We sell novelty and learning toys online and need a talking tabletop companion for children from about eight: a brain with a face that turns its head, eyes and lids inside a clear globe. It speaks, listens, glows in different colours, dials a landline, plays sound from a music player and keeps the time. A small keyboard with letters and a display lies in the base. It lifts out for use on the table and must stay attached.

It travels singly by parcel, and a rattling or jammed head comes straight back to us. It lives indoors at 5 to 40 °C. Moving parts must be out of reach, and cells may be reached only with a tool, with no loose screw to lose (EN 71, EN 62115, ASTM F963). We plan 50,000 a year.

It must take a 6 V adapter with an EIAJ class 2 plug (4.0 × 1.7 mm), a six-position telephone plug 9.7 mm wide, a 3.5 mm stereo plug, and AAA cells for the clock.

The maker is a general toy factory with plastics and rubber moulding, die casting, presswork, wire forming, painting, printing, sewing and electronics assembly, and the usual suppliers of small motors, fasteners and audio parts.

| Need | Target or limit |
|---|---|
| Size, standing | 250 × 250 × 400 mm at most |
| Mass | 2.0 kg at most |
| Child leaning on top | 110 N downward |
| Head turn | 25° each way or more, at 40°/s or more |
| Eye turn | 20° each way or more |
| Lids, open to shut | 0.6 s at most |
| Keyboard reach from base | 300 mm or more |
| Pull on the keyboard's attachment | 90 N |
| Supply | 6 V, 7 W |
| Clock when unplugged | 1 year or more |
| Drop in its parcel | 0.8 m |

---

**What the brief asks of the structure**

Three load cases matter. A child leans on the globe with 110 N. A parcel falls 0.8 m. A drive runs against a jam. For the fall I set a limit of 25 g on the packed toy, which needs at least 800 / 25 = 32 mm of stopping distance in the carton. The head weighs an estimated 0.40 kg, so it then pulls with 0.40 × 25 × 9.81 = 98 N.

**Where the globe stands, and where the keyboard lies**

1. *Globe size.* The farthest corner of the turning head is the mouth's bezel, 105 mm from the globe's centre. A globe of 226 mm with a 2.5 mm wall has an inside radius of 110.5 mm, which leaves 5 mm. It fits the 250 mm limit.

2. *A column at the rear.* The keyboard is 103 mm long and lies on a slope of 27.5°, so it needs 103 × cos 27.5° = 91 mm of depth. A column of the same 31 mm depth under the globe's middle would leave only 90 − 16 = 74 mm in front of it. I put the column behind y = −40 instead, and a collar holds the globe out over the slope.

3. *The price of the overhang.* With 110 N on the globe and about 10 N of weight above the column, the moment about the column's front edge is 120 × 40 = 4.8 N·m. Each rear screw takes about 94 N. Over some 5 mm of thread in ABS that is 94 / (π × 3 × 5) = 2 MPa of shear. Two cross walls, one to each side, and four ribs in the collar lead the load to these screws. Feet under the pedestal would stand only 46 mm behind the middle, so a backward push of about 17.7 × 46 / 349 = 2.3 N at the top would start to tip the toy. The bottom therefore widens into a plinth 220 mm across, whose top lies 6 mm below the middle of the power and audio plugs. Its eight feet stand 100 mm out to the front, the rear and both sides, which raises the push to 18.1 × 100 / 349 = 5.2 N. If two feet take the leaning child and the toy, 64 N each, the 2.5 mm plinth sees about 6 × 64 × 27 / (60 × 2.5²) = 28 MPa, where ABS bears some 40.

4. *Globe.* Polycarbonate, in two halves, because a closed ball cannot be moulded round a head. The seam leans back 16°. Three screws enter from behind, so the front stays clean. Under a point load the wall gives about 0.4 × 110 × 112 / (2350 × 2.5²) = 0.3 mm. The rear foot has a flange caught between deck and collar.

**Turning a head that nobody can free by hand**

5. *Spindle.* A hollow acetal spindle, 13 mm across, runs in a greased sleeve of the deck. The sleeve reaches up into the neck, so its two lands span 35 mm. With 0.2 mm of play the head rocks 0.2 / 35 = 0.3°. In the 25 g case the spindle sees 98 N about 60 mm above its weakest loaded section, or 30 MPa. Its bore of at least 7 mm takes the head's harness.

6. *Drive.* The head needs about 7 mN·m for thrust friction (3.9 N × 0.2 × 8.4 mm) and 11 mN·m to reach 45°/s in 0.1 s, taking a radius of gyration of 60 mm. A 130-size can motor gives 0.4 mN·m at 8,400 rpm. A worm of 40:1 would still leave 210 rpm where 7.5 is wanted, and it would not yield in a jam. I use a rubber belt of 3.64:1, three spur stages of 3:1 and a sector of 96/14, 675:1 in all. At 45% efficiency this gives 0.12 N·m and up to 75°/s, pulsed down to 45°/s. The belt is meant to slip at 0.9 mN·m. The sector's teeth then carry 0.27 / 0.024 = 11 N, about 20 MPa at the root.

7. *Stops and sensing.* Moulded stops lie about 3° beyond the ±30° range. Light gates mark the centre and both ends.

**One motor for the look and the blink**

8. *Cam.* Separate motors for eyes and lids would need a second gearbox in the brain. One cam wheel does both jobs. Its crank pin, 7.2 mm off centre, swings the eyes' 17 mm levers by ±25° through a tie bar. Its rim moves a slider 7.5 mm, and the slider's fork turns the lids by 60°. The gearbox is the neck's own, so one set of tools makes 100,000 a year. Its 295:1 gives 171°/s at the cam, and closing takes 85° of cam, or 0.5 s.

9. *Mouth.* A moving jaw would need a third drive. Three wavy acrylic guides, lit red and green behind a smoked window, show speech instead.

10. *Brain.* Milky ABS, 2.4 mm thick, lets the lamps glow through. It is split front and rear, and its folds are shaped so that each half draws. The PVC tubes and loops are decoration.

**A keyboard that leaves but stays attached**

11. *Cord.* A coil of 14.25 turns holds about 14.25 × 45 = 640 mm of cord. It lies in a pocket under the keyboard, whose ramp leads it home. A moulded stop behind a screwed grip takes the pull at each end.

12. *Keys.* A silicone mat carries 37 keys on buckling skirts. The space bar has four contact pills because it sinks only where it is pressed.

**Power, line and sound**

13. *Boards.* The main board lies over the telephone board in the pedestal. The telephone board needs an isolating transformer and a surge guard, with a bare strip beside the line side. Three AAA cells feed only the clock. The battery door hooks in at one end and has a captive M3 screw in a brass insert.

14. *Speaker.* It speaks down through the collar's floor, which keeps its holes out of sight under the overhang.

**Making 50,000 a year**

- Housings, frames, lids and gear cases: injection-moulded ABS, mostly 2.5 mm thick in housings and drafted 0.7°.
- Globe, mouth window and display lens: moulded polycarbonate.
- Spindle, sector, cam wheel, step gears, motor pulleys and tie bar: moulded acetal. The pulley gear is nylon. Cam and sector are black, because natural acetal lets a light gate's infrared through.
- Light guides and irises: moulded acrylic. Tubes, caps and loops: moulded PVC.
- Key mat: pressed silicone. Battery contacts: stamped phosphor bronze. Lid spring: coiled steel wire.
- Bought: motors, belts, shafts, speaker, microphone, sockets, switch, display, light gates, screws, cells and feet.

**Assembly and service**

1. Close both gearboxes with the belts slack inside, then hook each belt on to the motor's pulley through a window.
2. Build the eye drive, and add lids, face gearbox and light board.
3. Screw the eye drive to the front of the brain, and the mouth to the eye drive through the jaw. Add the spindle, the rear shell, the neck halves and the tubes.
4. Put the head through the deck. Fit sector, clip, light gates and neck gearbox, then close the globe.
5. Join collar, column and speaker, and screw the globe's deck in from below.
6. Add the pedestal and the second cord grip, then the loaded bottom, feet, cells, door and keyboard.

For repair, the door gives the cells and the bottom gives the boards. The column's lower screws free the collar, and the deck's screws free the globe and the neck gearbox. Leads to the main board have 100 mm to spare.

**Check against the brief**

| Target | Verdict |
|---|---|
| Size | Met: 226 × 226 × 349 mm |
| Mass | To be weighed; estimated 1.85 kg, 0.05 kg of it for the plinth |
| 110 N on top | To be tested; column screws worked at 94 N |
| Head turn | Met: 30° each way, 45°/s |
| Eye turn | Met: 25° each way, less about 1° of play |
| Lids shut | Met by calculation: 0.5 s |
| Keyboard reach | To be tested; estimated 400 mm |
| 90 N pull | To be tested |
| 6 V, 7 W | 6 V met; 7 W missed if all runs at once: drives, sound and lamps alone are planned at 6 × 1.2 = 7.2 W, so the controller must limit what runs together; to be worked out, then tested |
| Clock, 1 year | To be tested; estimated draw 1 µA |
| Parcel drop | To be tested, also for a rattling or jammed head, with a carton, not designed yet, that keeps to 25 g and holds the globe itself; otherwise the 1.0 kg above the column pulls with 250 N, twice the load worked for its screws, and in a fall on the back or side with up to 250 × 0.12 = 30 N·m, six times the moment worked |
| Moving parts and cells out of reach | Met: screwed globe, captive door screw |
| Plugs and cells | Met: a socket for each of the three plugs, a bay for three AAA cells |
| Speech, listening, colours, dialling, music, time | Not shown: speaker, microphone and sockets are drawn, but the boards are bare; their circuits and software must be worked out |
| 5 to 40 °C | To be tested |
| Toy standards | To be tested; the telephone line brings in more than the 24 V allowed inside a toy, so its side of the board must be shown free of shock even when the toy is broken |

Before release the toy must stand in a push test with the keyboard in and out.

Weak spots that remain:

- Eyes and lids share a cam, so the toy cannot blink while it looks aside.
- Up to about 1 mm of the iris can show under a shut lid. This stays open: the lid's edge stops about 24° below the middle, or 22.5° with the fork's play taken up, and the iris ends at 26.3°, so the edge must come about 4° lower.
- The belt's slip torque depends on its stretch and needs a life test.

design.py (build123d, millimetres) builds the pieces and their assembly, and ends with product, the parts list, where each made piece names the folder of its shop programs. Its other words: bodies: what moves as one, the first standing still; joins: how the copies of a body hold; joints: a tree, each at 0 in the pose drawn; loops: pins that close a linkage; couples: gears, screws, belts and cables; followers: pushed along until they touch; springs: their two ends; cables: drawn only; order: each copy with the way it comes from, and how far; show: about six seconds of the product at work; along: threaded on before the wire is fixed; yearly: how many are made in a year; spec: the ratings, loads, sizes and flows of such a product; drives: what moves each axis. Part 1 of 4:

FILE: design.py
"""Brian the Brain: a talking brain that turns its head, eyes and lids inside a clear globe. The face looks along +Y."""

import math
from functools import cache

from build123d import *


# ---------------------------------------------------------------- mouldings and screws
WALL = 2.5  # housings
DRAFT, BORE_DRAFT, LAND = 0.7, 0.55, 2.8  # a seat no deeper than LAND goes without draft
BIG, SMALL = 3.0, 2.6  # tapping screws in housings and in mechanisms
PILOT = {BIG: 2.4, SMALL: 2.05}
CLEAR = {BIG: 3.3, SMALL: 2.9}
BOSS = {BIG: 6.0, SMALL: 5.2}
WELL = {BIG: 6.6, SMALL: 5.8}
WELL_WALL = 1.5
GLUE, CEMENT = 0.08, 0.15  # play of a glued seat: round a soft tube, and between hard mouldings
LEAD_IN, PILOT_PLAY = 0.4, 0.08  # chamfer at the mouth of a seat; play of a dowel or spigot
STUB_ROOM, STUB_WIDE = 0.7, 6  # left for the stub of a mould's gate
PIN, GEAR_BORE = 2.0, 2.12  # gear shafts, lid pivots and motor shafts
BOARD = 1.6

# ---------------------------------------------------------------- globe
HEIGHT, GLOBE_R, GLOBE_WALL = 349, 113, 2.5
GLOBE_Z = HEIGHT - GLOBE_R
SEAM_TILT = 16
GLOBE_SCREW_R, GLOBE_SCREW_AT, GLOBE_SEAT = 107.5, (0, 180, 270), 2.5
CHANNEL, CHANNEL_WALL = 8.4, 1.8
GLOBE_PILOT = 2.55  # wider than in ABS, so that the polycarbonate does not craze
LIP, LIP_HIGH = 1.2, 1.5  # stepped seam
FOOT_HALF, FOOT_Z, FOOT_WIDEST_Y = 83.3, 149.5, 23
TAB_X, TAB_Y, TAB_THICK = ((8, 17), (77, 82)), (106.1, 90.1), 1.8  # stubs of the gates under the foot, front and rear
FLANGE, FLANGE_THICK = 4, 1.8  # caught under the deck

# ---------------------------------------------------------------- collar, deck, column
COLLAR_HALF, COLLAR_FULL, COLLAR_Z, COLLAR_EDGE, COLLAR_LEAN, RIM_DROP = 86.5, 2.9, 112.5, 5, 1.5, 2.4
DECK_Z, DECK_THICK, DECK_GAP = 155, 2.2, 0.3
DECK_SCREWS, DECK_BOSS_Z = [(40, 58), (-40, 58), (56, -46), (-56, -46)], 139
DECK_RIB = (1.4, 9.4)
DECK_FLAT_Y = GLOBE_WALL + STUB_ROOM - FOOT_HALF
HOOD_WIDE, HOOD_Y, MIC_Z, MIC_D, MIC_LONG, SOUND_HOLE, SOUND_RIM = 11, (67.5, 82.6), 160.5, 7.6, 5, 3, 0.6
COLUMN_HALF, COLUMN_FRONT, COLUMN_Z, COLUMN_INSET, COLUMN_CORNER, COLUMN_EDGE = 49, -40, 70, 6.5, 7, 5
COLUMN_SCREWS = [(36, -49), (-36, -49), (24, -62), (-24, -62)]
BRACE_X, BRACE_THICK, BRACE_Z, BRACE_DEEP = (19.2, 29), 1.2, 138.5, 8  # ribs beside the column's rear screws
DUCT, DUCT_D = (0, -55), 20  # cable way
COLUMN_GATE = (15, -50)  # under its floor
SPEAKER, SPEAKER_D, SPEAKER_Z, SPEAKER_HIGH = (-6, 42), 57, 116.5, 14  # speaks down through the collar's floor
GRILLE_HOLE, GRILLE_PITCH, CLAMP_SPAN, CLAMP_WIDE = 4, 6, 68, 9
PAD, PAD_SQUEEZED = (24, 8, 2), 1.35  # foam under the speaker's clamp and behind the display
CLAMP_Z = SPEAKER_Z + SPEAKER_HIGH + PAD_SQUEEZED

# ---------------------------------------------------------------- pedestal and bottom
PEDESTAL_HALF, PEDESTAL_FRONT, PEDESTAL_REAR, PEDESTAL_FULL = 82.5, 90, 78, (2.5, 2.9)
PEDESTAL_Z, SHOULDER = 7, 10
SLOPE, SLOPE_Z = 27.5, 70.5
NOTCH_GAP, NOTCH_BLEND = 1.2, 1.5
SCOOP_V, SCOOP_R, SCOOP_DEEP = 75, 11, 2
CORD_D, CORD_V, COIL_R, COIL_PITCH, COIL_TURNS, COIL_V, COIL_W = 2.4, 45, 7.2, 2.5, 14.25, -15, -17.8  # four-core cord of the keyboard
POCKET_WIDE, POCKET_W, POCKET_V, RAMP_V = 22, -27.5, (-18, 23), 50  # holds the coil under the keyboard; its ramp leads the coil home
GRIP_SPAN, GRIP_THICK, GRIP_TONGUE, GRIP_GAP, GRIP_JAW = 10, 2, 2.2, 2, 2.4  # cord grips
CORD_STOP = (5, 4)  # moulded on the cord behind each grip, where it takes a pull of 90 N
KEYBOARD_GRIP, PEDESTAL_GRIP_X = (-COIL_R, 31, -1), 24
PHONE_X, PHONE_OPENING, PHONE_JACK = 26, (12, 14), (14, 18, 17)  # 6P2C modular socket
POWER_X, POWER_OPENING, POWER_JACK, POWER_NOSE, JACK_Z = -24, 6.6, (9, 14, 11), (6.2, 3.7), 10.5  # EIAJ RC-5320 class 2 socket, for the 4.0 x 1.7 x 9.5 plug of a 6 V adapter
AUDIO_Y, AUDIO_OPENING, AUDIO_JACK, AUDIO_NOSE = 8, 6.4, (8, 14, 9), (6, 3.3)  # 3.5 mm stereo socket
BOTTOM_Z, FLOOR_Z = 2, 4.5
BOTTOM_SCREWS = [((44, -58), 50), ((-44, -58), 50), ((47, 44), 20), ((-47, 44), 20)]  # place and height of the joint
PLINTH_HALF = 110  # the bottom's plate reaches out under the plugs, so that the toy does not tip
FEET = [(x, y) for a, b in ((45, 100), (100, 45)) for x in (-a, a) for y in (-b, b)]
BAY_Y, BAY_LONG, BAY_TOP, BAY_WALL, DOOR = 52, 52.5, 14.5, 1.8, 1.6  # three AAA cells
CELL_D, CELL_LONG, CELL_PITCH, CELL_Z = 10.3, 44.3, 11.5, 9.1
DOOR_SIZE, DOOR_SCREW_X, DOOR_SEAT, DOOR_CUP = (79, 39), 34, 2.4, 9.6
DOOR_HOOKS, HOOK_WIDE, HOOK_THICK, HOOK_REACH, HOOK_Z, NAIL_NOTCH = (-10, 10), 8, 1.5, 2.5, 5.6, (12, 1.2)
RETAINER, INSERT, INSERT_Z = (6, 0.5), (4, 4), 12  # the door's M3 screw stays in the door and runs in brass
CELL_STOP, CELL_SPRING = 2.7, (7.6, 4.4, 0.5)  # plus pole to the wall; foot, tip and wire of the spring at the minus pole
STRIP, CONTACT_SIZE, TAG = 0.3, (10, 10.6), (3, 5, 1.2)
TONGUE, TONGUE_ROOT, TONGUE_GAP, TONGUE_ANGLE, TONGUE_RADIUS = (3, 5), 1.6, 0.8, 34, 0.6
VENTS, VENT = [(x, -10) for x in range(-40, -9, 6)], (2.4, 36)
SWITCH, SWITCH_SPAN, SWITCH_Z, KNOB, KNOB_TRAVEL = (0, -58), 20, 10, 3.2, 4
MAIN_BOARD, MAIN_AT, MAIN_HOLES = (110, 74), (0, -11, 28), [(x, y) for x in (-50, 50) for y in (-33, 33)]
PHONE_BOARD, PHONE_AT, PHONE_HOLES = (58, 52), (33, -12, 11.5), [(x, y) for x in (-25, 25) for y in (-22, 22)]

# ---------------------------------------------------------------- keyboard: u across, v down the slope, w out of it
KEYBOARD_EDGE = [(0, 73), (34.5, 69.5), (50, 55), (61.5, 22), (68, -12), (54, -24), (0, -30)]
KEYBOARD_FLAT = [(0, 71), (33, 68), (37.5, 60), (50, 22), (54, -12), (50, -17), (0, -20)]
KEYBOARD_LEVELS, KEYBOARD_WALL, BAY_GAP = (-8, 1.5, 3.5, 10.5), 1.8, 0.6
KEYBOARD_NOSE = (48, 75, 4)  # the top falls from this v to that v and w
NOSE_NOTCH = (16, 1.2)
KEY_ROWS = [(13.7, 6.6, 9.8, 5, 6.8), (23.8, 6.3, 9.5, 5, 6.8), (33.6, 5.7, 9.2, 5, 6.8), (44, 22.3, 9, 3, 5.4)]  # v, first u, pitch, keys a side, size
KEY_BOW, SPACE_BAR, KEY_TOP = 0.002, (32, 5.4), 12.5
KEY_BOARD_W, MAT = 5.2, 0.8
SKIRT, SKIRT_ANGLE, SKIRT_TOP, KEY_TRAVEL = 0.5, 21, 3.8, 1.2  # buckles at 1.7 N in silicone of 40 Shore A
SPACE_PILLS, SPACE_PILL_PITCH = 4, 8  # the soft space bar sinks only where it is pressed, so it has a row of pills
AIR_WAY = (1.2, 0.25)  # grooves under the mat
KEY_BOARD_EDGE = [(44.5, 49.5), (52.5, 14), (52.5, 4)]
MAT_POSTS = [(0, 8), (0, 19), (0, 29), (0, 38), (11, 6.6), (-11, 6.6), (18, 48.3), (-18, 48.3), (36, 46.6), (-36, 46.6)]
KEY_PINS, KEY_POSTS = [(22, 6.4), (-22, 6.4)], [(u, v) for u in (-33, -14, 14, 33) for v in (17, 38)] + [(44, 9), (-44, 9)]
KEYBOARD_SCREWS, KEYBOARD_JOINT = [(58, -4), (-58, -4), (24, 57), (-24, 57)], -2.5
DISPLAY, DISPLAY_V, DISPLAY_W, DISPLAY_WINDOW = (72, 19, 3), -6, 4.5, (63, 12)
LENS, LENS_SUNK, LENS_POCKET = (67, 16, 1.2), 0.3, 0.55  # lies on a ledge 1.5 above the glass
DISPLAY_PADS, TAIL_PLUG = [(-23, DISPLAY_V), (23, DISPLAY_V)], (0, 11.5)

# ---------------------------------------------------------------- head
HEAD_TURN, HEAD_RANGE = 6, 30
BRAIN_Z, BRAIN_WALL, BRAIN_DRAFT = 250, 2.4, 2.5
LOBES = dict(z=240, half=83.5, front=85.5, rear=79, up=86, down=39, full=(2.7, 2.0), long=(2.6, 2.15))
JAW = dict(z=228, half=49, front=78, rear=68, up=28.5, down=28.5, full=(2.6, 2.6), long=(12, 3))
FACE_Y, FACE_BOW, BROW_Z, BROW_RISE = 76.8, 0.003, (236, 251), 19
FOLD_DEEP, FOLD_WIDE = 3.2, 7.5
# Folds as (bearing from the face, elevation), seen from the middle of the brain.
FISSURE = [(0, 12), (0, 40), (0, 70), (90, 90), (180, 70), (180, 46)]
PAIRED_FOLDS = [
    [(119, 64), (103, 72), (60, 66), (45, 48), (42, 33), (43, 26), (36, 22)], [(4, 50), (19, 50), (31, 46)], [(8, 68), (40, 64)],
    [(97, 53), (75, 50), (61, 41), (53, 29)], [(66, 38), (76, 35), (90, 36), (105, 36)], [(28, 18), (34, 17), (43, 19), (53, 15), (62, 18), (74, 18), (86, 17)],
    [(56, 23), (62, 27), (71, 27), (84, 26), (99, 26)], [(19, 39), (14, 28), (9, 19)], [(29, 35), (25, 24), (20, 17)], [(28, -1), (32, 4), (36, 10), (44, 11)],
    [(53, 9), (58, 4), (69, 5), (78, 9)], [(46, 4), (48, -3), (58, -7), (71, -6), (81, -10)], [(43, -5), (38, -12)], [(52, -17), (66, -19), (84, -20)], [(100, 8), (111, 9)], [(98, -18), (112, -17), (126, -20)]]
REAR_FOLDS = [
    [(180, 46), (174, 39), (163, 37), (150, 32), (140, 24), (130, 16), (116, 17)], [(165, 68), (142, 66), (136, 57), (140, 43), (138, 33)], [(118, 56), (123, 46), (125, 35), (123, 26)],
    [(167, 48), (155, 47)], [(-142, 24), (-146, 14), (-150, 7), (-161, 4), (-173, 4)], [(-154, 28), (-156, 20), (-164, 16), (-172, 16), (177, 21), (167, 21), (155, 23), (145, 16)],
    [(-150, -5), (-160, -6), (-173, -8), (174, -10), (162, -9), (151, -5), (138, -2), (120, -3), (104, -5)], [(171, 7), (160, 7), (149, 8), (135, 9), (122, 6)], [(154, -21), (147, -13), (136, -11)],
    [(-130, 31), (-132, 20), (-136, 10)], [(-112, 18), (-122, 10), (-131, 5)], [(-104, -4), (-115, -2), (-127, -7), (-140, -9), (-142, -21)], [(-144, 55), (-153, 47), (-161, 43)],
    [(-142, 33), (-153, 36), (-164, 34), (-173, 38)], [(-111, 53), (-125, 60), (-150, 66)], [(-116, 33), (-124, 44), (-137, 48)], [(-155, -22), (-168, -23), (172, -22)]]
BROW_RIDGE, BROW_HIGH = [(8, 2), (15, 2), (23, 0)], 3.4
NOSE_RIBS = [[(1.6, 214), (2.6, 208), (5.5, 202.5)], [(4.8, 214), (7, 208.5), (11.5, 204)]]
NOSE_PROFILE, RIB_D = [(78, 216), (77.8, 208), (76.8, 200.5)], 2.6
CHEEK_RIB, CHEEK_RIB_Y, CHEEK_RIB_D = [(24, 206.4), (31, 205.5), (40, 208.3), (45.5, 213), (46.3, 218.5)], (55, 61, 67), 3.6
BEAD_D, BEAD_HIGH, NOSE_BEADS, CHEEK_BEADS = 1.1, 0.4, 5, 7
BRIDGE_WIDE, BRIDGE_Z, BRIDGE_Y = 5, (216.5, 240), 78.4
TEMPLE = (41, 4.6, 9, 58, 19)  # bump over each lid pivot: x, half width, half height, root y, length
BRAIN_SCREWS, BRAIN_SEAT = [((305, 53), 10), ((305, -53), 10), ((224, 58), 34), ((224, -58), 34)], 2.5  # z, x and the y of the joint
CAP_Z, CAP_D, CAP_LONG, CAP_SIDE, CAP_REAR = 252, 15.5, 8.5, 83.9, 79.1
TUBE_LEAN, CAP_Y = 3, 4.7  # the side tubes lean forward from the neck
TUBE_D, TUBE_Z, TUBE_BEND, TUBE_END = 4.8, 177, 3.6, 19
SIDE_TUBE = [(93, 235), (86, 219), (74, 202.5), (58, 189), (42, 180.5)]
REAR_TUBE = [(88, 236), (81, 220), (69.5, 204.5), (55.5, 191), (41.5, 181)]
LOOP_LOW, LOOP_HIGH, LOOP_X, LOOP_D, LOOP_RIB, LOOP_PITCH = (0, 165), (15, 192.5), 44, 4.2, 6.2, 4.2
NECK_FULL, NECK_WALL = 3.2, 2.0
NECK_ROWS = [(155.6, 23.4), (159.5, 24.6), (163.5, 23.8), (167, 22.8), (170.5, 23.8), (174.5, 24.6), (178.5, 23.8), (182, 22.8), (186, 23.8), (190, 24.4), (194.5, 23.6), (199, 22.4)]
NECK_SCREWS = [(15, 164), (-15, 164), (-14, 186)]
NECK_BLOCK = (35, 15, 12)  # socket of the red loop: reach, width, height
MOUTH, MOUTH_Z, MOUTH_Y, MOUTH_WALL, BEZEL, MOUTH_DIP = (68, 28), 185.5, (41, 80), 1.8, 3, (11.5, 15, 3)
MOUTH_POSTS, MOUTH_SCREWS, MOUTH_WIRE = [(18.5, 56), (-18.5, 56)], [(26, 50), (-26, 50)], (0, 31)
MOUTH_WIRE_D = 10  # passes the lead's JST GH plug, 8.6 over its corners
MOUTH_SILL, MOUTH_SPOUT = (37, 1), (9, 3)
WINDOW_Y, PANE, PANE_GAP, MOUTH_BOARD, MOUTH_BOARD_Y, MOUTH_BOARD_Z = 77.6, 1.5, 0.2, (50, 20), 66, -1.2
LINE_Z, LINE_LONG, LINE_WAVE, LINE_THICK = (-7, -1.2, 4.6), 36, (14.4, 0.8), 1.3

# ---------------------------------------------------------------- spindle
SPINDLE_D, JOURNAL_D, SPINDLE_BORE, SPINDLE_Z, SPINDLE_FLATS, SPINDLE_KEY, KEY_Z = 13, 13.8, 7, (131.5, 203.7), 11, (3, 8.5), 188
THRUST_Z, THRUST_D, SPINDLE_FLANGE, BRAIN_GRIP = 178, 20, 2.3, (196, 201.3)
GATE_RELIEF_X = 6.7  # from here outward the flange under the brain is stepped down
SLEEVE_Z, SLEEVE_D, RUN = 142.3, 18.6, 0.2  # the greased sleeve reaches from under the deck up into the neck
CLIP = (10, 20.4, 1.2)  # DIN 6799 size 10

# ---------------------------------------------------------------- gearbox of neck and face
MODULE, PINION, WHEEL, SECTOR, SHIFT, BACKLASH = 0.5, 14, 42, 96, 0.3, 0.1
TALL = 0.15  # modules by which the sector's teeth are longer and the pinions' gaps deeper; keeps the contact ratio over 1.1 with all play taken up
CENTRES = MODULE * (PINION + WHEEL) / 2
SECTOR_CENTRES = MODULE * (PINION + SECTOR) / 2
GEAR_AT = [(CENTRES, 0), (2 * CENTRES, 0), (3 * CENTRES, 0)]
PULLEY_AT, BELT_CENTRES = (3 * CENTRES, CENTRES), 23
MOTOR_AT = (PULLEY_AT[0], PULLEY_AT[1] + BELT_CENTRES)
PULLEY_ROOTS, BELT, PULLEY_W, PULLEY_WIDE, PULLEY_HUB, PULLEY_BORE = (4.4, 19.2), 1.2, 2.5, 4, 1.2, 1.94
PULLEY_FLANGE, PULLEY_RECESS, PULLEY_FLOOR = 0.8, 1.3, 1  # the belt passes between flange and next boss; the motor's shaft stops on the floor of its bore
BELT_WINDOW = (11, 6)
GEAR_W, WHEEL_WIDE, PINION_WIDE, OUTPUT_W = (15.5, 11.5, 7.5), 3, 4.5, (19.5, 22.7)
GATE_PAD_R, GATE_PAD_D = 3.3, 2.4  # beside the hub of a step gear, outside the boss that it runs on
CASE_R, CASE_WALL, CASE_W, COVER_W, SHAFT_BOSS, SHAFT_LONG, END_PLAY = 14, 1.5, 23.3, 25, 4.6, 14, 0.35
SHAFT_W, CASE_BOSS = (12, 8.3, 4.3, 1), 4.2
MOUNT_EARS, CLOSING_EARS, EAR_THICK = [(26, -17.5), (14, 29)], [(59.5, 18), (42, -17.5)], 2.3
DOWELS, DOWEL_D, DOWEL_LONG, DOWEL_EAR = [(34, -16.5), (19.5, 34.7)], 2.5, 5.5, 7.6  # enter the case before the shafts enter the cover
SOCKET_D, SOCKET_DEEP = 8.4, 2  # round the ends of the posts that carry a gearbox
MOTOR, MOTOR_W, MOTOR_PLAY, CRADLE_V = (20, 15, 25), 10, 0.25, 6  # size 130 can motor
NECK_BOX_Z, FACE_BOX_Z = 115.6, 259
SECTOR_Z = NECK_BOX_Z + OUTPUT_W[0]
SECTOR_SPAN, SECTOR_HUB, FLAG, STOP_R, STOP_ANGLE = 11, 18, (32.5, 4), 19, 75.5
GATE_R, GATE_HALF, GATE_HOLE, GATE_WIDE = 30, 6, 13.8, 6

# ---------------------------------------------------------------- eyes and lids
EYE_X, EYE_Y, EYE_Z, EYE_R, EYE_WALL, EYE_SKIRT, EYE_RANGE = 21, 68, 223, 14.5, 1.5, 3, 25
SOCKET_R, IRIS_D, IRIS_BACK, PUPIL_D, PUPIL_BACK = 16.7, 13, 11.6, 6, 9.6
LID_R, LID_EDGE, LID_SPAN, LID_PULL, LID_RANGE = (15, 16.2), 15, 90, 15, (-40, 20)
LID_CRANK, LID_CRANK_D, LID_HUB, LID_TIE = 7.5, 2.5, (35.9, 38.3, 4.4), (4, 1.8)
PIVOT_LONG, PIVOT_HEAD = 5, (3.5, 0.8)
EYE_ARM, PEG, TIE_THICK, TIE_WIDE = 17, 2.5, 2.2, 5.2
CRANK, CRANK_D = EYE_ARM * math.sin(math.radians(EYE_RANGE)), 3
LOWER_Z, UPPER_Z, PLATE = 214.5, 229.2, 1.8  # eye frame
CHEEK = (LID_HUB[1] + 0.3, LID_HUB[1] + 3)
FRAME_SCREWS = [(22, 42), (-22, 42), (27, 8), (-27, 17)]
FRAME_EARS, EAR_Y, EAR_BACK, EAR_SOCKET = [(56, 237), (-56, 237)], 50, 2, 1.2
CAM_Y, CAM_Z, CAM_THICK, CAM_JOURNAL, CAM_GATE_R = 20, 226.6, 2.4, 23, 19.8
CAM_TRACK = [(0, 16.5), (25, 16.5), (60, 14), (95, 14), (180, 21.5), (190, 21.5), (250, 18.4), (290, 18.4), (335, 16.5), (360, 16.5)]  # turn, radius: rest, open, shut, half
SLIDER_HALF, SLIDER_Z, SLIDER_THICK, SLIDER_PLAY = 13.3, 224.6, 1.8, 0.15  # greased, like the cam
RUNNER_Y, RUNNER_WIDE, RAIL_Y, FORK = (29, 45.5), 3, (26, 47), (2.8, 1.5, 7.6)
SPRING_POSTS, SPRING_POST_D, SPRING_Z = (34, 50.5), 2, 232.8  # on the upper frame and on the slider
SPRING_D, SPRING_WIRE, SPRING_FREE = 3, 0.25, 8
LIGHT_BOARD, LIGHT_AT, LIGHT_HOLES = (68, 44), (0, 22, 264), [(29, 10), (-29, 10)]

# ---------------------------------------------------------------- frames
CUT = Mode.SUBTRACT
ALONG_Y = Plane((0, 0, 0), x_dir=(0, 0, 1), z_dir=(0, 1, 0))  # takes (z, x)
SEAM = Plane((0, 0, GLOBE_Z), x_dir=(1, 0, 0), z_dir=(0, math.cos(math.radians(SEAM_TILT)), math.sin(math.radians(SEAM_TILT))))
DESK = Plane((0, 0, SLOPE_Z), x_dir=(1, 0, 0), z_dir=(0, math.sin(math.radians(SLOPE)), math.cos(math.radians(SLOPE))))
HEAD = Rot(0, 0, HEAD_TURN)
NECK_BOX = Pos(SECTOR_CENTRES - CENTRES, 0, NECK_BOX_Z)
FACE_BOX = Plane((0, CAM_Y, FACE_BOX_Z), x_dir=(0, -1, 0), z_dir=(0, 0, -1)).location


# ================================================================ features
def polar(r, angle):
    return r * math.cos(math.radians(angle)), r * math.sin(math.radians(angle))


def spot(place, *point):
    """Where a point of a placed piece lies."""
    return tuple((place * Pos(*point)).position)


def placed(at, places):
    return [(at[0] + x, at[1] + y) for x, y in places]


def swapped(points):
    return [(b, a) for a, b in points]


def peg(at, d, root, tip, on=Plane.XY, taper=DRAFT):
    """A round post or core pin, d across at its tip and wider toward its root."""
    plane = Plane(on.from_local_coords((*at, root)), x_dir=on.x_dir, z_dir=on.z_dir * math.copysign(1, tip - root))
    long = abs(tip - root)
    return Solid.make_cone(d / 2 + long * math.tan(math.radians(taper)), d / 2, long, plane) if taper else Solid.make_cylinder(d / 2, long, plane)


def brick(xs, ys, root, tip, on=Plane.XY, taper=DRAFT):
    """A rib or pocket, xs by ys at its tip and wider toward its root."""
    (x0, x1), (y0, y1), long = sorted(xs), sorted(ys), abs(tip - root)
    grow = long * math.tan(math.radians(taper))
    low, high = (grow, 0) if tip > root else (0, grow)
    corner = Plane((x0 - low, y1 + low, min(root, tip)), x_dir=(1, 0, 0), z_dir=(0, -1, 0))
    wedge = Solid.make_wedge(x1 - x0 + 2 * low, long, y1 - y0 + 2 * low, low - high, low - high, x1 - x0 + low + high, y1 - y0 + low + high, corner)
    return on.location * wedge


def posts(places, d, root, tip, on=Plane.XY, taper=DRAFT, mode=Mode.ADD):
    add([peg(at, d, root, tip, on, taper) for at in places], mode=mode)


def holes(places, d, start, end, on=Plane.XY):
    posts(places, d, start, end, on, 0, CUT)


def bores(places, d, mouth, end, on=Plane.XY):
    """Cored holes, d across at the mouth and narrower toward the end."""
    posts(places, d - 2 * lean(abs(end - mouth), BORE_DRAFT), mouth, end, on, BORE_DRAFT, CUT)


def rib(xs, ys, root, tip, on=Plane.XY, taper=DRAFT, mode=Mode.ADD):
    add(brick(xs, ys, root, tip, on, taper), mode=mode)


def lead_ins(places, d, face, toward, on=Plane.XY, size=LEAD_IN):
    """Chamfers the mouths of holes that run from a face toward a depth."""
    posts(places, d - 0.1, face, face + math.copysign(size + 0.05, toward - face), on, 45, CUT)


def pilots(places, screw, face, end, on=Plane.XY, d=None):
    """Pilot holes for tapping screws, with a lead-in."""
    d = d or PILOT[screw]
    bores(places, d, face, end, on)
    lead_ins(places, d, face, end, on)


def sockets(places, boss, floor, mouth, on=Plane.XY):
    """Seats for the ends of two bosses. The second is drawn out toward the first, so that shrinkage does not jam the pair."""
    (x0, y0), (x1, y1), d = *places, boss + PILOT_PLAY
    seats = []
    for z, taper in ((floor, DRAFT), (mouth - LEAD_IN, 45)):
        with BuildSketch(on.offset(z), mode=Mode.PRIVATE) as pair:
            with Locations((x0, y0)):
                Circle(d / 2)
            with Locations((x1, y1)):
                SlotCenterToCenter(0.4, d, rotation=math.degrees(math.atan2(y1 - y0, x1 - x0)))
        seats += [Solid.extrude_taper(face, on.z_dir * (mouth + 0.2 - z), -taper) for face in (on.offset(z) * pair.sketch_local).faces()]
    return seats


def wells(places, screw, mouth, seat, joint, on=Plane.XY):
    """Sunk seats for screw heads, and the holes from there to the joint."""
    posts(places, WELL[screw], mouth, seat, on, mode=CUT)
    holes(places, CLEAR[screw], seat, joint, on)


def ring(points, parts=8):
    """A smooth closed outline through the points, in equal parts."""
    p, step = [Vector(q) for q in points], len(points) // parts
    at = lambda k: p[k % len(p)]
    way = lambda k: ((at(k + 1) - at(k - 1)) * 8 - at(k + 2) + at(k - 2)) / 12
    return Wire([Edge.make_spline([at(k + j) for j in range(step + 1)], [way(k), way(k + step)], parameters=list(range(step + 1)), scale=False) for k in range(0, len(p), step)])


def skin(*bands):
    """A solid whose side is lofted band by band through closed outlines; the first and the last outline are flat."""
    faces = [face for band in bands for face in Shell.make_loft(band, ruled=len(band) == 2).faces()]
    solid = Solid(Shell(faces + [Face(bands[0][0]), Face(bands[-1][-1])]))
    return solid.fix()


def squircle(half, front, rear, full, count=56):
    """A rounded square in plan. full: 2 is an ellipse; a pair if front and rear differ."""
    points = []
    for k in range(count):
        c, s = polar(1, 360 * k / count + 90)
        n = full[s < 0] if isinstance(full, tuple) else full
        r = (abs(c / half) ** n + abs(s / (front if s > 0 else rear)) ** n) ** (-1 / n)
        points.append((r * c, r * s))
    return points


def level(points, z):
    return ring([(x, y, z) for x, y in points])


def quarter(r, turn=90, steps=5):
    """Steps along an edge radius: how far in from the wall, and how far along it."""
    return [(r - polar(r, turn * k / steps)[0], polar(r, turn * k / steps)[1]) for k in range(steps + 1)]


def lean(height, angle=DRAFT):
    return height * math.tan(math.radians(angle))


def ease(t):
    return (1 - math.cos(math.pi * min(max(t, 0), 1))) / 2


# ================================================================ globe
def foot_plan(inset):
    """The globe's foot follows the collar, and is widest at the seam so that each half leaves its mould."""
    half = FOOT_HALF - inset
    widest = half * (1 - (FOOT_WIDEST_Y / half) ** COLLAR_FULL) ** (1 / COLLAR_FULL)
    return [(math.copysign(min(abs(x), widest - 0.02 * abs(y - FOOT_WIDEST_Y)), x), y) for x, y in squircle(half, half, half, COLLAR_FULL, 72)]


def foot(inset, z0, z1):
    """The foot as a prism, in the frame of the seam."""
    return SEAM.to_local_coords(Solid.extrude(Face(level(foot_plan(inset), z0)), (0, 0, z1 - z0)))


def ball(r):
    return Solid.make_sphere(r).rotate(Axis.Z, -45)


def globe_shell(side):
    with BuildPart() as shell:
        add([ball(GLOBE_R), foot(0, FOOT_Z, GLOBE_Z - 40)])
        split(bisect_by=Plane(SEAM.to_local_coords(Vector(0, 0, FOOT_Z)), z_dir=SEAM.to_local_coords(Vector(0, 0, GLOBE_Z + 1))))
        add([ball(GLOBE_R - GLOBE_WALL), foot(GLOBE_WALL, FOOT_Z + (FLANGE_THICK if side < 0 else -5), GLOBE_Z - 40)], mode=CUT)
        split(bisect_by=Plane.XY, keep=Keep.TOP if side > 0 else Keep.BOTTOM)
    return shell.part


def channels(wide, start, end, taper):
    """A U open to the outside at each screw of the globe."""
    with BuildPart() as us:
        with BuildSketch(Plane.XY.offset(start)):
            for angle in GLOBE_SCREW_AT:
                with Locations(polar(GLOBE_SCREW_R + 10, angle)):
                    SlotCenterToCenter(20, wide, rotation=angle)
        extrude(amount=end - start, taper=taper)
    return us.part


def seam_step(r0, r1, high):
    """The lip of the seam, which runs down to the foot."""
    with BuildPart() as step:
        with BuildSketch(Plane.YZ):
            Polygon((r0, 0), (r1, 0), (r1 - 0.05, high), (r0 + 0.05, high), align=None)
        revolve(axis=Axis.Z)
        rib((-150, 150), (68, 150), -1, 5, taper=0, mode=CUT)
    return step.part


def hood_notch():
    """The arch in the globe's foot through which the microphone hood looks."""
    top = SEAM.to_local_coords(Vector(0, HOOD_Y[1] - 3, MIC_Z + 0.8))
    with BuildPart() as notch:
        with BuildSketch(Plane((0, top.Y + 15, top.Z - 20))):
            SlotCenterToCenter(30, HOOD_WIDE + 0.6, rotation=90)
        extrude(amount=60, taper=-DRAFT)
    return notch.part


def front_gate():
    return SEAM.to_local_coords(brick(TAB_X[0], (FOOT_HALF - 1.8, FOOT_HALF + 3), FOOT_Z, FOOT_Z - TAB_THICK, taper=5))


def make_globe_front():
    with BuildPart() as part:
        add(globe_shell(1))
        add(channels(BOSS[BIG] + 0.8, 0, 45, -DRAFT) & ball(GLOBE_R - 1))
        add(seam_step(GLOBE_R - GLOBE_WALL - 0.5, GLOBE_R - GLOBE_WALL + LIP + 0.08, LIP_HIGH + 0.1) - channels(CHANNEL + 2 * CHANNEL_WALL, -1, 5, 0), mode=CUT)
        pilots([polar(GLOBE_SCREW_R, a) for a in GLOBE_SCREW_AT], BIG, 0, 24, d=GLOBE_PILOT)
        add(hood_notch(), mode=CUT)
        add(front_gate() - brick((0, 30), (TAB_Y[0], 120), 0, GLOBE_R, taper=0))
    return part.part


def make_globe_rear():
    with BuildPart() as part:
        add(globe_shell(-1))
        add(foot(GLOBE_WALL + FLANGE, FOOT_Z - 5, FOOT_Z + 5), mode=CUT)
        add(channels(CHANNEL + 2 * CHANNEL_WALL, 0, -55, -DRAFT) & ball(GLOBE_R - 1))
        add(channels(CHANNEL, -GLOBE_SEAT, -60, -DRAFT), mode=CUT)
        add(seam_step(GLOBE_R - GLOBE_WALL, GLOBE_R - GLOBE_WALL + LIP, LIP_HIGH) - channels(CHANNEL + 2 * CHANNEL_WALL + 0.6, -1, 5, 0))
        holes([polar(GLOBE_SCREW_R, a) for a in GLOBE_SCREW_AT], CLEAR[BIG], 0, -GLOBE_SEAT)
        rib(TAB_X[1], (TAB_Y[1] - 1.5, TAB_Y[1]), 0, -TAB_THICK, taper=0)
    return part.part


# ================================================================ collar, deck, column
def collar_plan(inset):
    return squircle(*[COLLAR_HALF - inset] * 3, COLLAR_FULL)


def collar_rim(inset, rise=0):
    """The rim follows the globe: low at the middle of each side, high at the corners."""
    heights = [GLOBE_Z - math.sqrt(GLOBE_R ** 2 - x * x - y * y) - RIM_DROP for x, y in collar_plan(WALL)]
    return ring([(x, y, z + rise) for (x, y), z in zip(collar_plan(inset), heights)])


CLAMP_SCREWS = placed(SPEAKER, [(-CLAMP_SPAN / 2, 0), (CLAMP_SPAN / 2, 0)])


def make_collar():
    floor = COLLAR_Z + WALL
    with BuildPart() as part:
        outer = [level(collar_plan(COLLAR_LEAN + a), COLLAR_Z + COLLAR_EDGE - b) for a, b in quarter(COLLAR_EDGE)[::-1]]
        bead = [collar_rim(a, b - WALL / 2) for a, b in quarter(WALL / 2, 180, 6)]
        inner = [level(collar_plan(COLLAR_LEAN + WALL + a), COLLAR_Z + COLLAR_EDGE - b) for a, b in quarter(COLLAR_EDGE - WALL)]
        add(skin(outer, [outer[-1], bead[0]], bead, [bead[-1], inner[0]], inner))
        within = skin([level(collar_plan(COLLAR_LEAN + 3.2), floor - 0.5), level(collar_plan(COLLAR_LEAN + 1.2), floor + 2)], [level(collar_plan(COLLAR_LEAN + 1.2), floor + 2), level(collar_plan(1.4), FOOT_Z + 1)])
        for angle, half in ((0, 22), (90, 22), (180, 22), (270, 10)):  # ribs under the globe's foot
            add([brick((COLLAR_HALF - 9, COLLAR_HALF), (y - 0.6, y + 0.6), floor - 1, FOOT_Z, Plane.XY.rotated((0, 0, angle)), 0.5) & within for y in (-half, half)])
        front = COLUMN_FRONT - WALL / 2
        for side in (-1, 1):  # walls that carry the overhang into the column
            wall = brick((side * (BRACE_X[0] - BRACE_THICK), side * COLLAR_HALF), (front - BRACE_THICK / 2, front + BRACE_THICK / 2), floor - 1, FOOT_Z, taper=0.5)
            add((wall - brick((-62, 62), (front - 5, front + 5), FOOT_Z + 1, BRACE_Z, taper=45)) & within)  # its end rises under the globe's foot
            add([brick((side * x - BRACE_THICK / 2, side * x + BRACE_THICK / 2), (-COLLAR_HALF, front), floor - 1, BRACE_Z - 1, taper=0.5) & within for x in BRACE_X])
        posts(DECK_SCREWS, WELL[BIG] + 2 * WELL_WALL, floor, DECK_BOSS_Z)
        wells(DECK_SCREWS, BIG, COLLAR_Z, DECK_BOSS_Z - WALL, DECK_BOSS_Z)
        holes(COLUMN_SCREWS, CLEAR[BIG], COLLAR_Z, floor)
        holes([DUCT], DUCT_D, COLLAR_Z, floor)
        # Seat, grille and clamp bosses of the speaker
        posts([SPEAKER], SPEAKER_D + 3.4, floor, SPEAKER_Z + 2)
        posts([SPEAKER], SPEAKER_D + 0.4, SPEAKER_Z + 2, SPEAKER_Z, mode=CUT)
        posts([SPEAKER], SPEAKER_D - 3, SPEAKER_Z, floor, mode=CUT)
        holes(placed(SPEAKER, [polar(GRILLE_PITCH * n, 60 * k / n) for n in (1, 2, 3, 4) for k in range(6 * n)] + [(0, 0)]), GRILLE_HOLE, COLLAR_Z, floor)
        posts(CLAMP_SCREWS, BOSS[SMALL], floor, CLAMP_Z)
        pilots(CLAMP_SCREWS, SMALL, CLAMP_Z, floor)
    return part.part


def hood(inset):
    """The microphone's hood at the front of the deck, or with an inset the room inside it."""
    r, root = HOOD_WIDE / 2 - inset, FOOT_Z + FLANGE_THICK - inset
    with BuildPart() as arch:
        with BuildSketch(Plane.XZ.offset(-HOOD_Y[0] - inset + 1)):
            with Locations((0, MIC_Z)):
                Circle(r)
            Polygon((-r - 0.15, root), (r + 0.15, root), (r, MIC_Z), (-r, MIC_Z), align=None)
        extrude(amount=-(HOOD_Y[1] - HOOD_Y[0] + 2))
        rib((-10, 10), (HOOD_Y[0] + inset + 0.2, HOOD_Y[1] - inset - 0.2), root - 1, MIC_Z + 8, mode=Mode.INTERSECT)
    return arch.part


NECK_GATES = [Rot(0, 0, 180 + a) * Pos(GATE_R, 0, NECK_BOX_Z + sum(OUTPUT_W) / 2) for a in (-HEAD_RANGE, 0, HEAD_RANGE)]


def gate_cradle(place, root_z):
    """A cross wall whose notch takes the back of a light gate and keeps it from swinging about its screw"""
    on, half = Plane(place), (GATE_WIDE + PILOT_PLAY) / 2
    wall = brick((1.3, 2.7), (-half - 3.5, half + 3.5), abs(root_z - place.position.Z), GATE_HALF - 2, on)
    return wall - brick((0, 4), (-half, half), GATE_HALF - 2.1, GATE_HALF, on, 2)


def make_deck():
    under, inset = DECK_Z - DECK_THICK, GLOBE_WALL + DECK_GAP
    rim = FOOT_Z + FLANGE_THICK
    with BuildPart() as part:
        add(skin([level(foot_plan(inset), rim), level(foot_plan(inset + 0.15), DECK_Z)]))
        add(skin([level(foot_plan(inset + 2), rim), level(foot_plan(inset + 2.1), under)]), mode=CUT)
        rib((-FOOT_HALF, FOOT_HALF), (-FOOT_HALF, DECK_FLAT_Y), DECK_Z, rim, mode=CUT)  # flat for the stub of the gate
        add(hood(0))
        add(hood((HOOD_WIDE - MIC_D) / 2), mode=CUT)
        holes([(MIC_Z, 0)], SOUND_HOLE, HOOD_Y[1] - 3, HOOD_Y[1] + 1, ALONG_Y)
        lead_ins([(MIC_Z, 0)], SOUND_HOLE, HOOD_Y[1], HOOD_Y[0], ALONG_Y, SOUND_RIM)
        posts([(0, 0)], SLEEVE_D, DECK_Z, THRUST_Z)  # bearing of the spindle
        posts([(0, 0)], SLEEVE_D, under, SLEEVE_Z)
        for x, y in DECK_SCREWS + [polar(62, a) for a in range(0, 360, 90)]:  # ribs from the bearing outward
            rib((SLEEVE_D / 2 - 1, math.hypot(x, y)), (-DECK_RIB[0] / 2, DECK_RIB[0] / 2), under, under - DECK_RIB[1], Plane((0, 0, 0), x_dir=(x, y, 0), z_dir=(0, 0, 1)))
        with BuildSketch(Plane.XZ):  # two lands, the upper one larger
            low, high = (SPINDLE_D + RUN) / 2, (JOURNAL_D + RUN) / 2
            Polygon((0, SLEEVE_Z), (low, SLEEVE_Z), (low, SLEEVE_Z + LAND), (high, THRUST_Z - LAND - 0.4), (high, THRUST_Z - 0.4), (high + 0.4, THRUST_Z), (0, THRUST_Z), align=None)
        revolve(axis=Axis.Z, mode=CUT)
        for side in (-1, 1):  # stops of the sector, 3 degrees past each end of its range
            rib((STOP_R - 1, STOP_R + 1), (0, side * 7), under, SECTOR_Z, Plane.XY.rotated((0, 0, side * STOP_ANGLE)))
        posts(DECK_SCREWS, BOSS[BIG], under, DECK_BOSS_Z)
        pilots(DECK_SCREWS, BIG, DECK_BOSS_Z, under)
        mounts = [spot(NECK_BOX, *ear)[:2] for ear in MOUNT_EARS]
        posts(mounts, BOSS[SMALL], under, NECK_BOX_Z + COVER_W)
        pilots(mounts, SMALL, NECK_BOX_Z + COVER_W, under)
        gates = [spot(gate, GATE_HOLE, 0, GATE_HALF) for gate in NECK_GATES]
        posts([g[:2] for g in gates], BOSS[SMALL], under, gates[0][2])
        pilots([g[:2] for g in gates], SMALL, gates[0][2], under)
        add([gate_cradle(gate, under) for gate in NECK_GATES])
    return part.part


def pedestal_plan(inset):
    """The pedestal's outline, drawn in evenly all round."""
    plan = squircle(PEDESTAL_HALF, PEDESTAL_FRONT, PEDESTAL_REAR, PEDESTAL_FULL)
    outs = [Vector(y1 - y0, x0 - x1).normalized() for (x0, y0), (x1, y1) in zip(plan[-1:] + plan, plan[1:] + plan[:1])]
    return [(x - out.X * inset, y - out.Y * inset) for (x, y), out in zip(plan, outs)]


def rear_y(x, inset=0):
    """How far back the pedestal's wall lies at x."""
    n = PEDESTAL_FULL[1]
    return -(PEDESTAL_REAR - inset) * (1 - abs(x / (PEDESTAL_HALF - inset)) ** n) ** (1 / n)


def column_plan(inset, z):
    half, back = COLUMN_HALF - inset, COLUMN_INSET + inset
    with BuildSketch(Plane.XY.offset(z)) as plan:
        with BuildLine():
            Polyline((half, rear_y(half, back)), (half, COLUMN_FRONT - inset), (-half, COLUMN_FRONT - inset), (-half, rear_y(half, back)))
            Spline([(half * k / 3, rear_y(half * k / 3, back)) for k in range(-3, 4)])
        make_face()
        fillet(plan.vertices(), COLUMN_CORNER - inset)
    return plan.sketch.face().outer_wire()


def column_body(inset):
    """Drafted, with its lower side edges rounded like the notch that it stands in."""
    low = COLUMN_Z + inset
    flare = lean(COLLAR_Z - low)
    with BuildPart() as body:
        half = COLUMN_HALF - inset - flare + 0.1
        rib((-half, half), (-PEDESTAL_REAR, 0), COLLAR_Z + 1, low)
        fillet(body.edges().group_by(Axis.Z)[0].filter_by(Axis.Y), COLUMN_EDGE - inset)
        add(skin([column_plan(inset + flare + lean(1), low - 1), column_plan(inset, COLLAR_Z)]), mode=Mode.INTERSECT)
    return body.part


def make_column():
    floor = COLUMN_Z + WALL
    with BuildPart() as room:
        add(column_body(WALL))
        posts(COLUMN_SCREWS, BOSS[BIG], floor, COLLAR_Z, taper=0.5, mode=CUT)  # screwed from both ends
        for x, _ in COLUMN_SCREWS:  # a web ties each boss to both walls
            rib((x - BRACE_THICK / 2, x + BRACE_THICK / 2), (-PEDESTAL_REAR, COLUMN_FRONT), floor, COLLAR_Z, taper=0.5, mode=CUT)
    with BuildPart() as part:
        add(column_body(0))
        add(room.part, mode=CUT)
        middle = (COLUMN_Z + COLLAR_Z) / 2
        pilots(COLUMN_SCREWS, BIG, COLLAR_Z, middle + 1)
        pilots(COLUMN_SCREWS, BIG, COLUMN_Z, middle - 1)
        holes([DUCT], DUCT_D, COLUMN_Z, floor)
    return part.part


# ================================================================ pedestal and bottom
def pedestal_body(inset, bottom):
    """A drafted wall, a round shoulder and the sloping top."""
    up, rows = DESK.z_dir, [[] for _ in range(7)]
    height = lambda y: SLOPE_Z - (y * up.Y + SHOULDER) / up.Z
    for edge, core in zip(pedestal_plan(0), pedestal_plan(SHOULDER)):
        out = (Vector(edge) - Vector(core)).normalized()
        centre = Vector(core) - out * lean(height(core[1]) - PEDESTAL_Z, 0.9)
        centre += Vector(0, 0, height(centre.Y))
        side = (out + Vector(0, 0, 0.03)).normalized()
        turn = math.radians(side.get_angle(up))
        for j, row in enumerate(rows):
            row.append(centre + (side * math.sin(turn * (1 - j / 6)) + up * math.sin(turn * j / 6)).normalized() * (SHOULDER - inset))
    shoulder = [ring(row) for row in rows]
    return skin([level(pedestal_plan(inset), bottom), shoulder[0]], shoulder)


def keyboard_plan(corners, grow, w, rear=0):
    """The keyboard's outline at height w, grown all round; rear draws its upper edge in."""
    def moved(u, v):
        return u * (1 + grow / 66), 21 + (v - 21) * (1 + grow / 51) + rear * max(21 - v, 0) / 51
    nose, a, b, mid, c, d, back = [moved(*p) for p in corners]
    flip = lambda p: (-p[0], p[1])
    with BuildSketch(Plane.XY.offset(w)) as plan:
        with BuildLine():
            ThreePointArc(flip(a), nose, a)
            ThreePointArc(flip(d), back, d)
            for side in (flip, tuple):
                Line(side(a), side(b))
                ThreePointArc(side(b), side(mid), side(c))
                Line(side(c), side(d))
        make_face()
    return plan.sketch.face().outer_wire()


def keyboard_tub(grow, top):
    """The shape of the keyboard's lower half, and of the bay that it lies in. Its upper edge is cut back so that the bay has draft."""
    low, split_w = KEYBOARD_LEVELS[0] - max(grow - BAY_GAP, 0) - min(grow, 0), KEYBOARD_LEVELS[1]
    at = lambda w: keyboard_plan(KEYBOARD_EDGE, grow - 0.2 * (split_w - w), w, 0.5 * (split_w - w))
    return skin([at(low), at(top)])


def cord_pocket(grow):
    floor, (start, end) = POCKET_W - grow, POCKET_V
    with BuildPart() as pocket:
        with BuildSketch(Plane(DESK.origin, x_dir=DESK.y_dir, z_dir=(1, 0, 0))):
            Polygon((start - 0.6 * grow, floor), (end + 0.3 * grow, floor), (RAMP_V + 1.7 * grow, KEYBOARD_LEVELS[0] + 1), (RAMP_V + 1.7 * grow, 1), (start - 0.6 * grow - lean(1 - floor, SLOPE + 2.5), 1), align=None)
        extrude(amount=POCKET_WIDE, both=True)
        rib((-POCKET_WIDE / 2 - grow, POCKET_WIDE / 2 + grow), (-50, 100), 110, 25, mode=Mode.INTERSECT)
    return pocket.part


def column_notch(grow):
    half, floor = COLUMN_HALF + NOTCH_GAP + grow, COLUMN_Z - grow
    with BuildPart() as notch:
        rib((-half, half), (-120, COLUMN_FRONT + NOTCH_GAP + grow), 130, floor)
        fillet(notch.edges().group_by(Axis.Z)[0].filter_by(Axis.Y), COLUMN_EDGE + NOTCH_GAP + grow)
    return notch.part


def socket_openings():
    """Notches in the pedestal's lower edge for the telephone, power and audio plugs."""
    with BuildPart() as notches:
        rib((PHONE_X - PHONE_OPENING[0] / 2, PHONE_X + PHONE_OPENING[0] / 2), (-90, rear_y(PHONE_X) + 4), PEDESTAL_Z - 1, PEDESTAL_Z + PHONE_OPENING[1])
        for plane, d in ((Plane((POWER_X, rear_y(POWER_X) + 4, JACK_Z), x_dir=(1, 0, 0), z_dir=(0, -1, 0)), POWER_OPENING), (Plane((PEDESTAL_HALF - 4, AUDIO_Y, JACK_Z), x_dir=(0, 1, 0), z_dir=(1, 0, 0)), AUDIO_OPENING)):
            with BuildSketch(plane):
                Circle(d / 2)
                Polygon((-d / 2 - 0.1, -5), (d / 2 + 0.1, -5), (d / 2, 0), (-d / 2, 0), align=None)
            extrude(amount=12)
    return notches.part


# Each socket looks along its own -Y, with the middle of its face's lower edge at the origin.
JACKS = [(Pos(PHONE_X, rear_y(PHONE_X + PHONE_JACK[0] / 2, WALL + 0.5), FLOOR_Z + 1), PHONE_JACK),
         (Pos(POWER_X, rear_y(POWER_X - POWER_JACK[0] / 2, WALL + 0.5), FLOOR_Z), POWER_JACK),
         (Pos(PEDESTAL_HALF - WALL - 0.9, AUDIO_Y, FLOOR_Z + 1.5) * Rot(0, 0, 90), AUDIO_JACK)]
CORD_HOLE = spot(DESK.location, 0, COIL_V, COIL_W - COIL_R)  # the coil is fast at the rear of its pocket, so that it draws itself back in
GRIP_CORD = GRIP_TONGUE + GRIP_GAP / 2
PEDESTAL_GRIP = (PEDESTAL_GRIP_X, CORD_HOLE[1], CORD_HOLE[2] - GRIP_CORD)
GRIP_SCREWS = [(-GRIP_SPAN / 2, 0), (GRIP_SPAN / 2, 0)]
SCOOP_BALL = (SCOOP_R ** 2 + SCOOP_DEEP ** 2) / (2 * SCOOP_DEEP)


def cord_slot():
    """At the foot of the pocket's side wall, wide enough for the cord's plug."""
    return brick((4, POCKET_WIDE / 2 + WALL + 2), (CORD_HOLE[1] - 2.2, CORD_HOLE[1] + 9), CORD_HOLE[2] - 12, CORD_HOLE[2] + 6, taper=3)

def make_pedestal():
    scoop = lambda grow: DESK.location * Pos(0, SCOOP_V, SCOOP_BALL - SCOOP_DEEP) * Rot(90, 0, 0) * Solid.make_sphere(SCOOP_BALL + grow)
    with BuildPart() as room:
        add(pedestal_body(WALL, PEDESTAL_Z - 1))
        for sunk in (column_notch(WALL), DESK.location * keyboard_tub(BAY_GAP + WALL + 0.4, 1), cord_pocket(WALL), scoop(WALL)):
            add(sunk, mode=CUT)
        for at, joint in BOTTOM_SCREWS:  # bosses for the bottom
            posts([at], BOSS[BIG], joint + 25, joint, mode=CUT)
        for place, (wide, deep, high) in JACKS:  # ribs that hold the sockets down
            rib((-0.6, 0.6), (-6, 5), 75, high + 0.1, Plane(place), 0.5, CUT)
        for x in [side * x for side in (-1, 1) for x in BRACE_X]:
            rib((x - BRACE_THICK / 2, x + BRACE_THICK / 2), (-PEDESTAL_REAR, COLUMN_FRONT + NOTCH_GAP + 1), COLUMN_Z, COLUMN_Z - WALL - BRACE_DEEP, mode=CUT)
        x, y, z = PEDESTAL_GRIP  # bosses and saddle of the cord grip
        posts(placed(PEDESTAL_GRIP, swapped(GRIP_SCREWS)), BOSS[SMALL], z + 34, z, taper=0.5, mode=CUT)
        rib((x - GRIP_JAW / 2, x + GRIP_JAW / 2), (y - GRIP_SPAN / 2, y + GRIP_SPAN / 2), z + 34, z + GRIP_TONGUE + GRIP_GAP, taper=0.5, mode=CUT)
    with BuildPart() as part:
        add(pedestal_body(0, PEDESTAL_Z))
        add(column_notch(0), mode=CUT)
        fillet([edge for edge in part.edges(Select.NEW) if (edge @ 0.5).Y < COLUMN_FRONT], NOTCH_BLEND)
        for sunk in (DESK.location * keyboard_tub(BAY_GAP, 3), cord_pocket(0), scoop(0), room.part, socket_openings()):
            add(sunk, mode=CUT)
        for at, joint in BOTTOM_SCREWS:
            pilots([at], BIG, joint, joint + (17 if joint > 30 else 14))
        for at, deep in zip(placed(PEDESTAL_GRIP, swapped(GRIP_SCREWS)), (20, 16)):
            pilots([at], SMALL, z, z + deep)
        holes(COLUMN_SCREWS, CLEAR[BIG], COLUMN_Z - WALL, COLUMN_Z)
        holes([DUCT], DUCT_D, COLUMN_Z - WALL, COLUMN_Z)
        holes([COLUMN_GATE], STUB_WIDE, COLUMN_Z - STUB_ROOM, COLUMN_Z)  # takes the stub of the column's gate
        add(cord_slot(), mode=CUT)
    return part.part


SWITCH_SCREWS = placed(SWITCH, [(-SWITCH_SPAN / 2, 0), (SWITCH_SPAN / 2, 0)])
DOOR_SCREW, DOOR_END, CUP_Z = [(DOOR_SCREW_X, BAY_Y)], -DOOR_SIZE[0] / 2, BOTTOM_Z + DOOR + DOOR_SEAT
# Contacts: the end of the bay, the middle in cell pitches, and how many cells each one touches.
CONTACTS = [(-1, -1, 1), (1, -0.5, 2), (-1, 0.5, 2), (1, 1, 1)]


def make_bottom():
    half, wide, ledge = BAY_LONG / 2, 1.5 * CELL_PITCH + 0.3, BOTTOM_Z + DOOR
    with BuildPart() as part:
        plinth = lambda a, b: level(squircle(*[PLINTH_HALF - a] * 3, COLLAR_FULL), (BOTTOM_Z + FLOOR_Z) / 2 + b)
        edge = quarter((FLOOR_Z - BOTTOM_Z) / 2)
        add(skin([plinth(a, -b) for a, b in edge[::-1]] + [plinth(a, b) for a, b in edge[1:]]))  # its edge is fully round
        add(skin([level(pedestal_plan(0.6), BOTTOM_Z + 1), level(pedestal_plan(0.7), PEDESTAL_Z)]))
        add(skin([level(pedestal_plan(WALL + 0.3), PEDESTAL_Z), level(pedestal_plan(WALL + 0.4), PEDESTAL_Z + 2)]))
        add(skin([level(pedestal_plan(WALL + 2), FLOOR_Z), level(pedestal_plan(WALL + 1.6), PEDESTAL_Z + 2)]), mode=CUT)
        for place, (across, deep, high) in JACKS:  # cradles of the sockets
            on, floor = Plane(place), FLOOR_Z - place.position.Z
            rib((-across / 2 - 1.5, across / 2 + 1.5), (3, deep + 1.5), floor - 0.5, 5, on)
            rib((-across / 2 - 0.1, across / 2 + 0.1), (-0.1, deep + 0.1), 12, 0, on, mode=CUT)
            rib((-across / 2, across / 2), (-4, 1), 12, PEDESTAL_Z - place.position.Z, on, mode=CUT)
        for at, joint in BOTTOM_SCREWS:
            posts([at], WELL[BIG] + 2 * WELL_WALL, FLOOR_Z, joint)
            wells([at], BIG, BOTTOM_Z, joint - WALL, joint)
        holes(FEET, 10.6, BOTTOM_Z, BOTTOM_Z + 1)
        # battery bay
        with BuildSketch(Plane.XY.offset(FLOOR_Z)):
            with Locations((0, BAY_Y)):
                RectangleRounded(DOOR_SIZE[0] + 3, DOOR_SIZE[1] + 3, 4)
        extrude(amount=1)
        rib((-half - BAY_WALL, half + BAY_WALL), (BAY_Y - wide - BAY_WALL, BAY_Y + wide + BAY_WALL), FLOOR_Z, BAY_TOP + BAY_WALL)
        posts(DOOR_SCREW, DOOR_CUP + 4, FLOOR_Z, INSERT_Z - INSERT[1])
        posts(DOOR_SCREW, 2 * INSERT[0] + 1, FLOOR_Z, INSERT_Z)
        with BuildSketch(Plane.XY.offset(BOTTOM_Z)):
            with Locations((0, BAY_Y)):
                RectangleRounded(DOOR_SIZE[0] + 0.5, DOOR_SIZE[1] + 0.5, 3.2)
            with Locations((0, BAY_Y + DOOR_SIZE[1] / 2)):  # takes the stub of the door's gate
                Rectangle(STUB_WIDE, 2 * STUB_ROOM)
        extrude(amount=DOOR, mode=CUT)
        rib((-half, half), (BAY_Y - wide, BAY_Y + wide), ledge, BAY_TOP, taper=0.5, mode=CUT)
        holes(DOOR_SCREW, DOOR_CUP + 0.6, ledge, CUP_Z)
        holes(DOOR_SCREW, RETAINER[0] + 0.4, CUP_Z, CUP_Z + RETAINER[1] + 0.1)
        holes(DOOR_SCREW, CLEAR[BIG], CUP_Z, INSERT_Z)
        bores(DOOR_SCREW, INSERT[0], INSERT_Z, INSERT_Z - INSERT[1])
        holes([(-DOOR_END, BAY_Y)], NAIL_NOTCH[0], BOTTOM_Z, BOTTOM_Z + NAIL_NOTCH[1])
        for y in DOOR_HOOKS:
            rib((DOOR_END - 0.25, DOOR_END + 6), (BAY_Y + y - HOOK_WIDE / 2 - 0.3, BAY_Y + y + HOOK_WIDE / 2 + 0.3), ledge, HOOK_Z, taper=0, mode=CUT)
        for k in (-0.5, 0.5):
            rib((-15, 15), (BAY_Y + k * CELL_PITCH - 0.5, BAY_Y + k * CELL_PITCH + 0.5), BAY_TOP, CELL_Z + 1)
        keepers, tags = [], []
        for end, middle, cells in CONTACTS:  # slots for the edges of the contacts
            y, reach = BAY_Y + middle * CELL_PITCH, (CONTACT_SIZE[0] + (cells - 1) * CELL_PITCH) / 2
            for side in (-1, 1):
                keepers += [brick((end * (half - 2.3), end * (half - 1.2)), (y + side * (reach - 1), y + side * (reach + 0.9)), BAY_TOP, CELL_Z, taper=0.5),
                            brick((end * (half - 2), end * (half + 0.5)), (y + side * (reach + 0.1), y + side * (reach + 1.1)), BAY_TOP, CELL_Z + 0.2, taper=0.5)]
            if cells == 1:
                tags.append(brick((end * (half - 1), end * (half + 0.1)), (y - 1.7, y + 1.7), BAY_TOP, BAY_TOP + BAY_WALL, taper=0))
        add(keepers)
        add(tags, mode=CUT)
        # vents, power switch and boards
        with BuildSketch(Plane.XY.offset(BOTTOM_Z)):
            with Locations(*VENTS):
                SlotOverall(VENT[1], VENT[0], rotation=90)
        extrude(amount=FLOOR_Z - BOTTOM_Z, mode=CUT)
        rib((SWITCH[0] - 4, SWITCH[0] + 4), (SWITCH[1] - 2, SWITCH[1] + 2), FLOOR_Z, BOTTOM_Z, mode=CUT)
        for places, top in ((SWITCH_SCREWS, SWITCH_Z), (placed(MAIN_AT, MAIN_HOLES), MAIN_AT[2]), (placed(PHONE_AT, PHONE_HOLES), PHONE_AT[2])):
            posts(places, BOSS[SMALL], FLOOR_Z, top)
            pilots(places, SMALL, top, max(top - 22, FLOOR_Z - 0.7))
    return part.part


def under_hooks():
    """The room between the door's end and the toes of its two hooks."""
    return [brick((DOOR_END - HOOK_REACH - 0.5, DOOR_END), (y - HOOK_WIDE / 2 - 0.5, y + HOOK_WIDE / 2 + 0.5), DOOR, HOOK_Z - BOTTOM_Z, taper=0) for y in DOOR_HOOKS]


def make_battery_door():
    """Hooks in at one end; its one screw is captive, and lifts the door as it is undone."""
    with BuildPart() as part:
        with BuildSketch():
            RectangleRounded(*DOOR_SIZE, 3)
        extrude(amount=DOOR)
        for y in DOOR_HOOKS:
            rib((DOOR_END - HOOK_REACH, DOOR_END + HOOK_THICK), (y - HOOK_WIDE / 2, y + HOOK_WIDE / 2), DOOR, HOOK_Z - BOTTOM_Z + HOOK_THICK)
        add(under_hooks(), mode=CUT)
        posts([(DOOR_SCREW_X, 0)], DOOR_CUP, DOOR, DOOR + DOOR_SEAT)  # sinks the screw's head flush
        wells([(DOOR_SCREW_X, 0)], BIG, 0, DOOR_SEAT, DOOR + DOOR_SEAT)
    return part.part
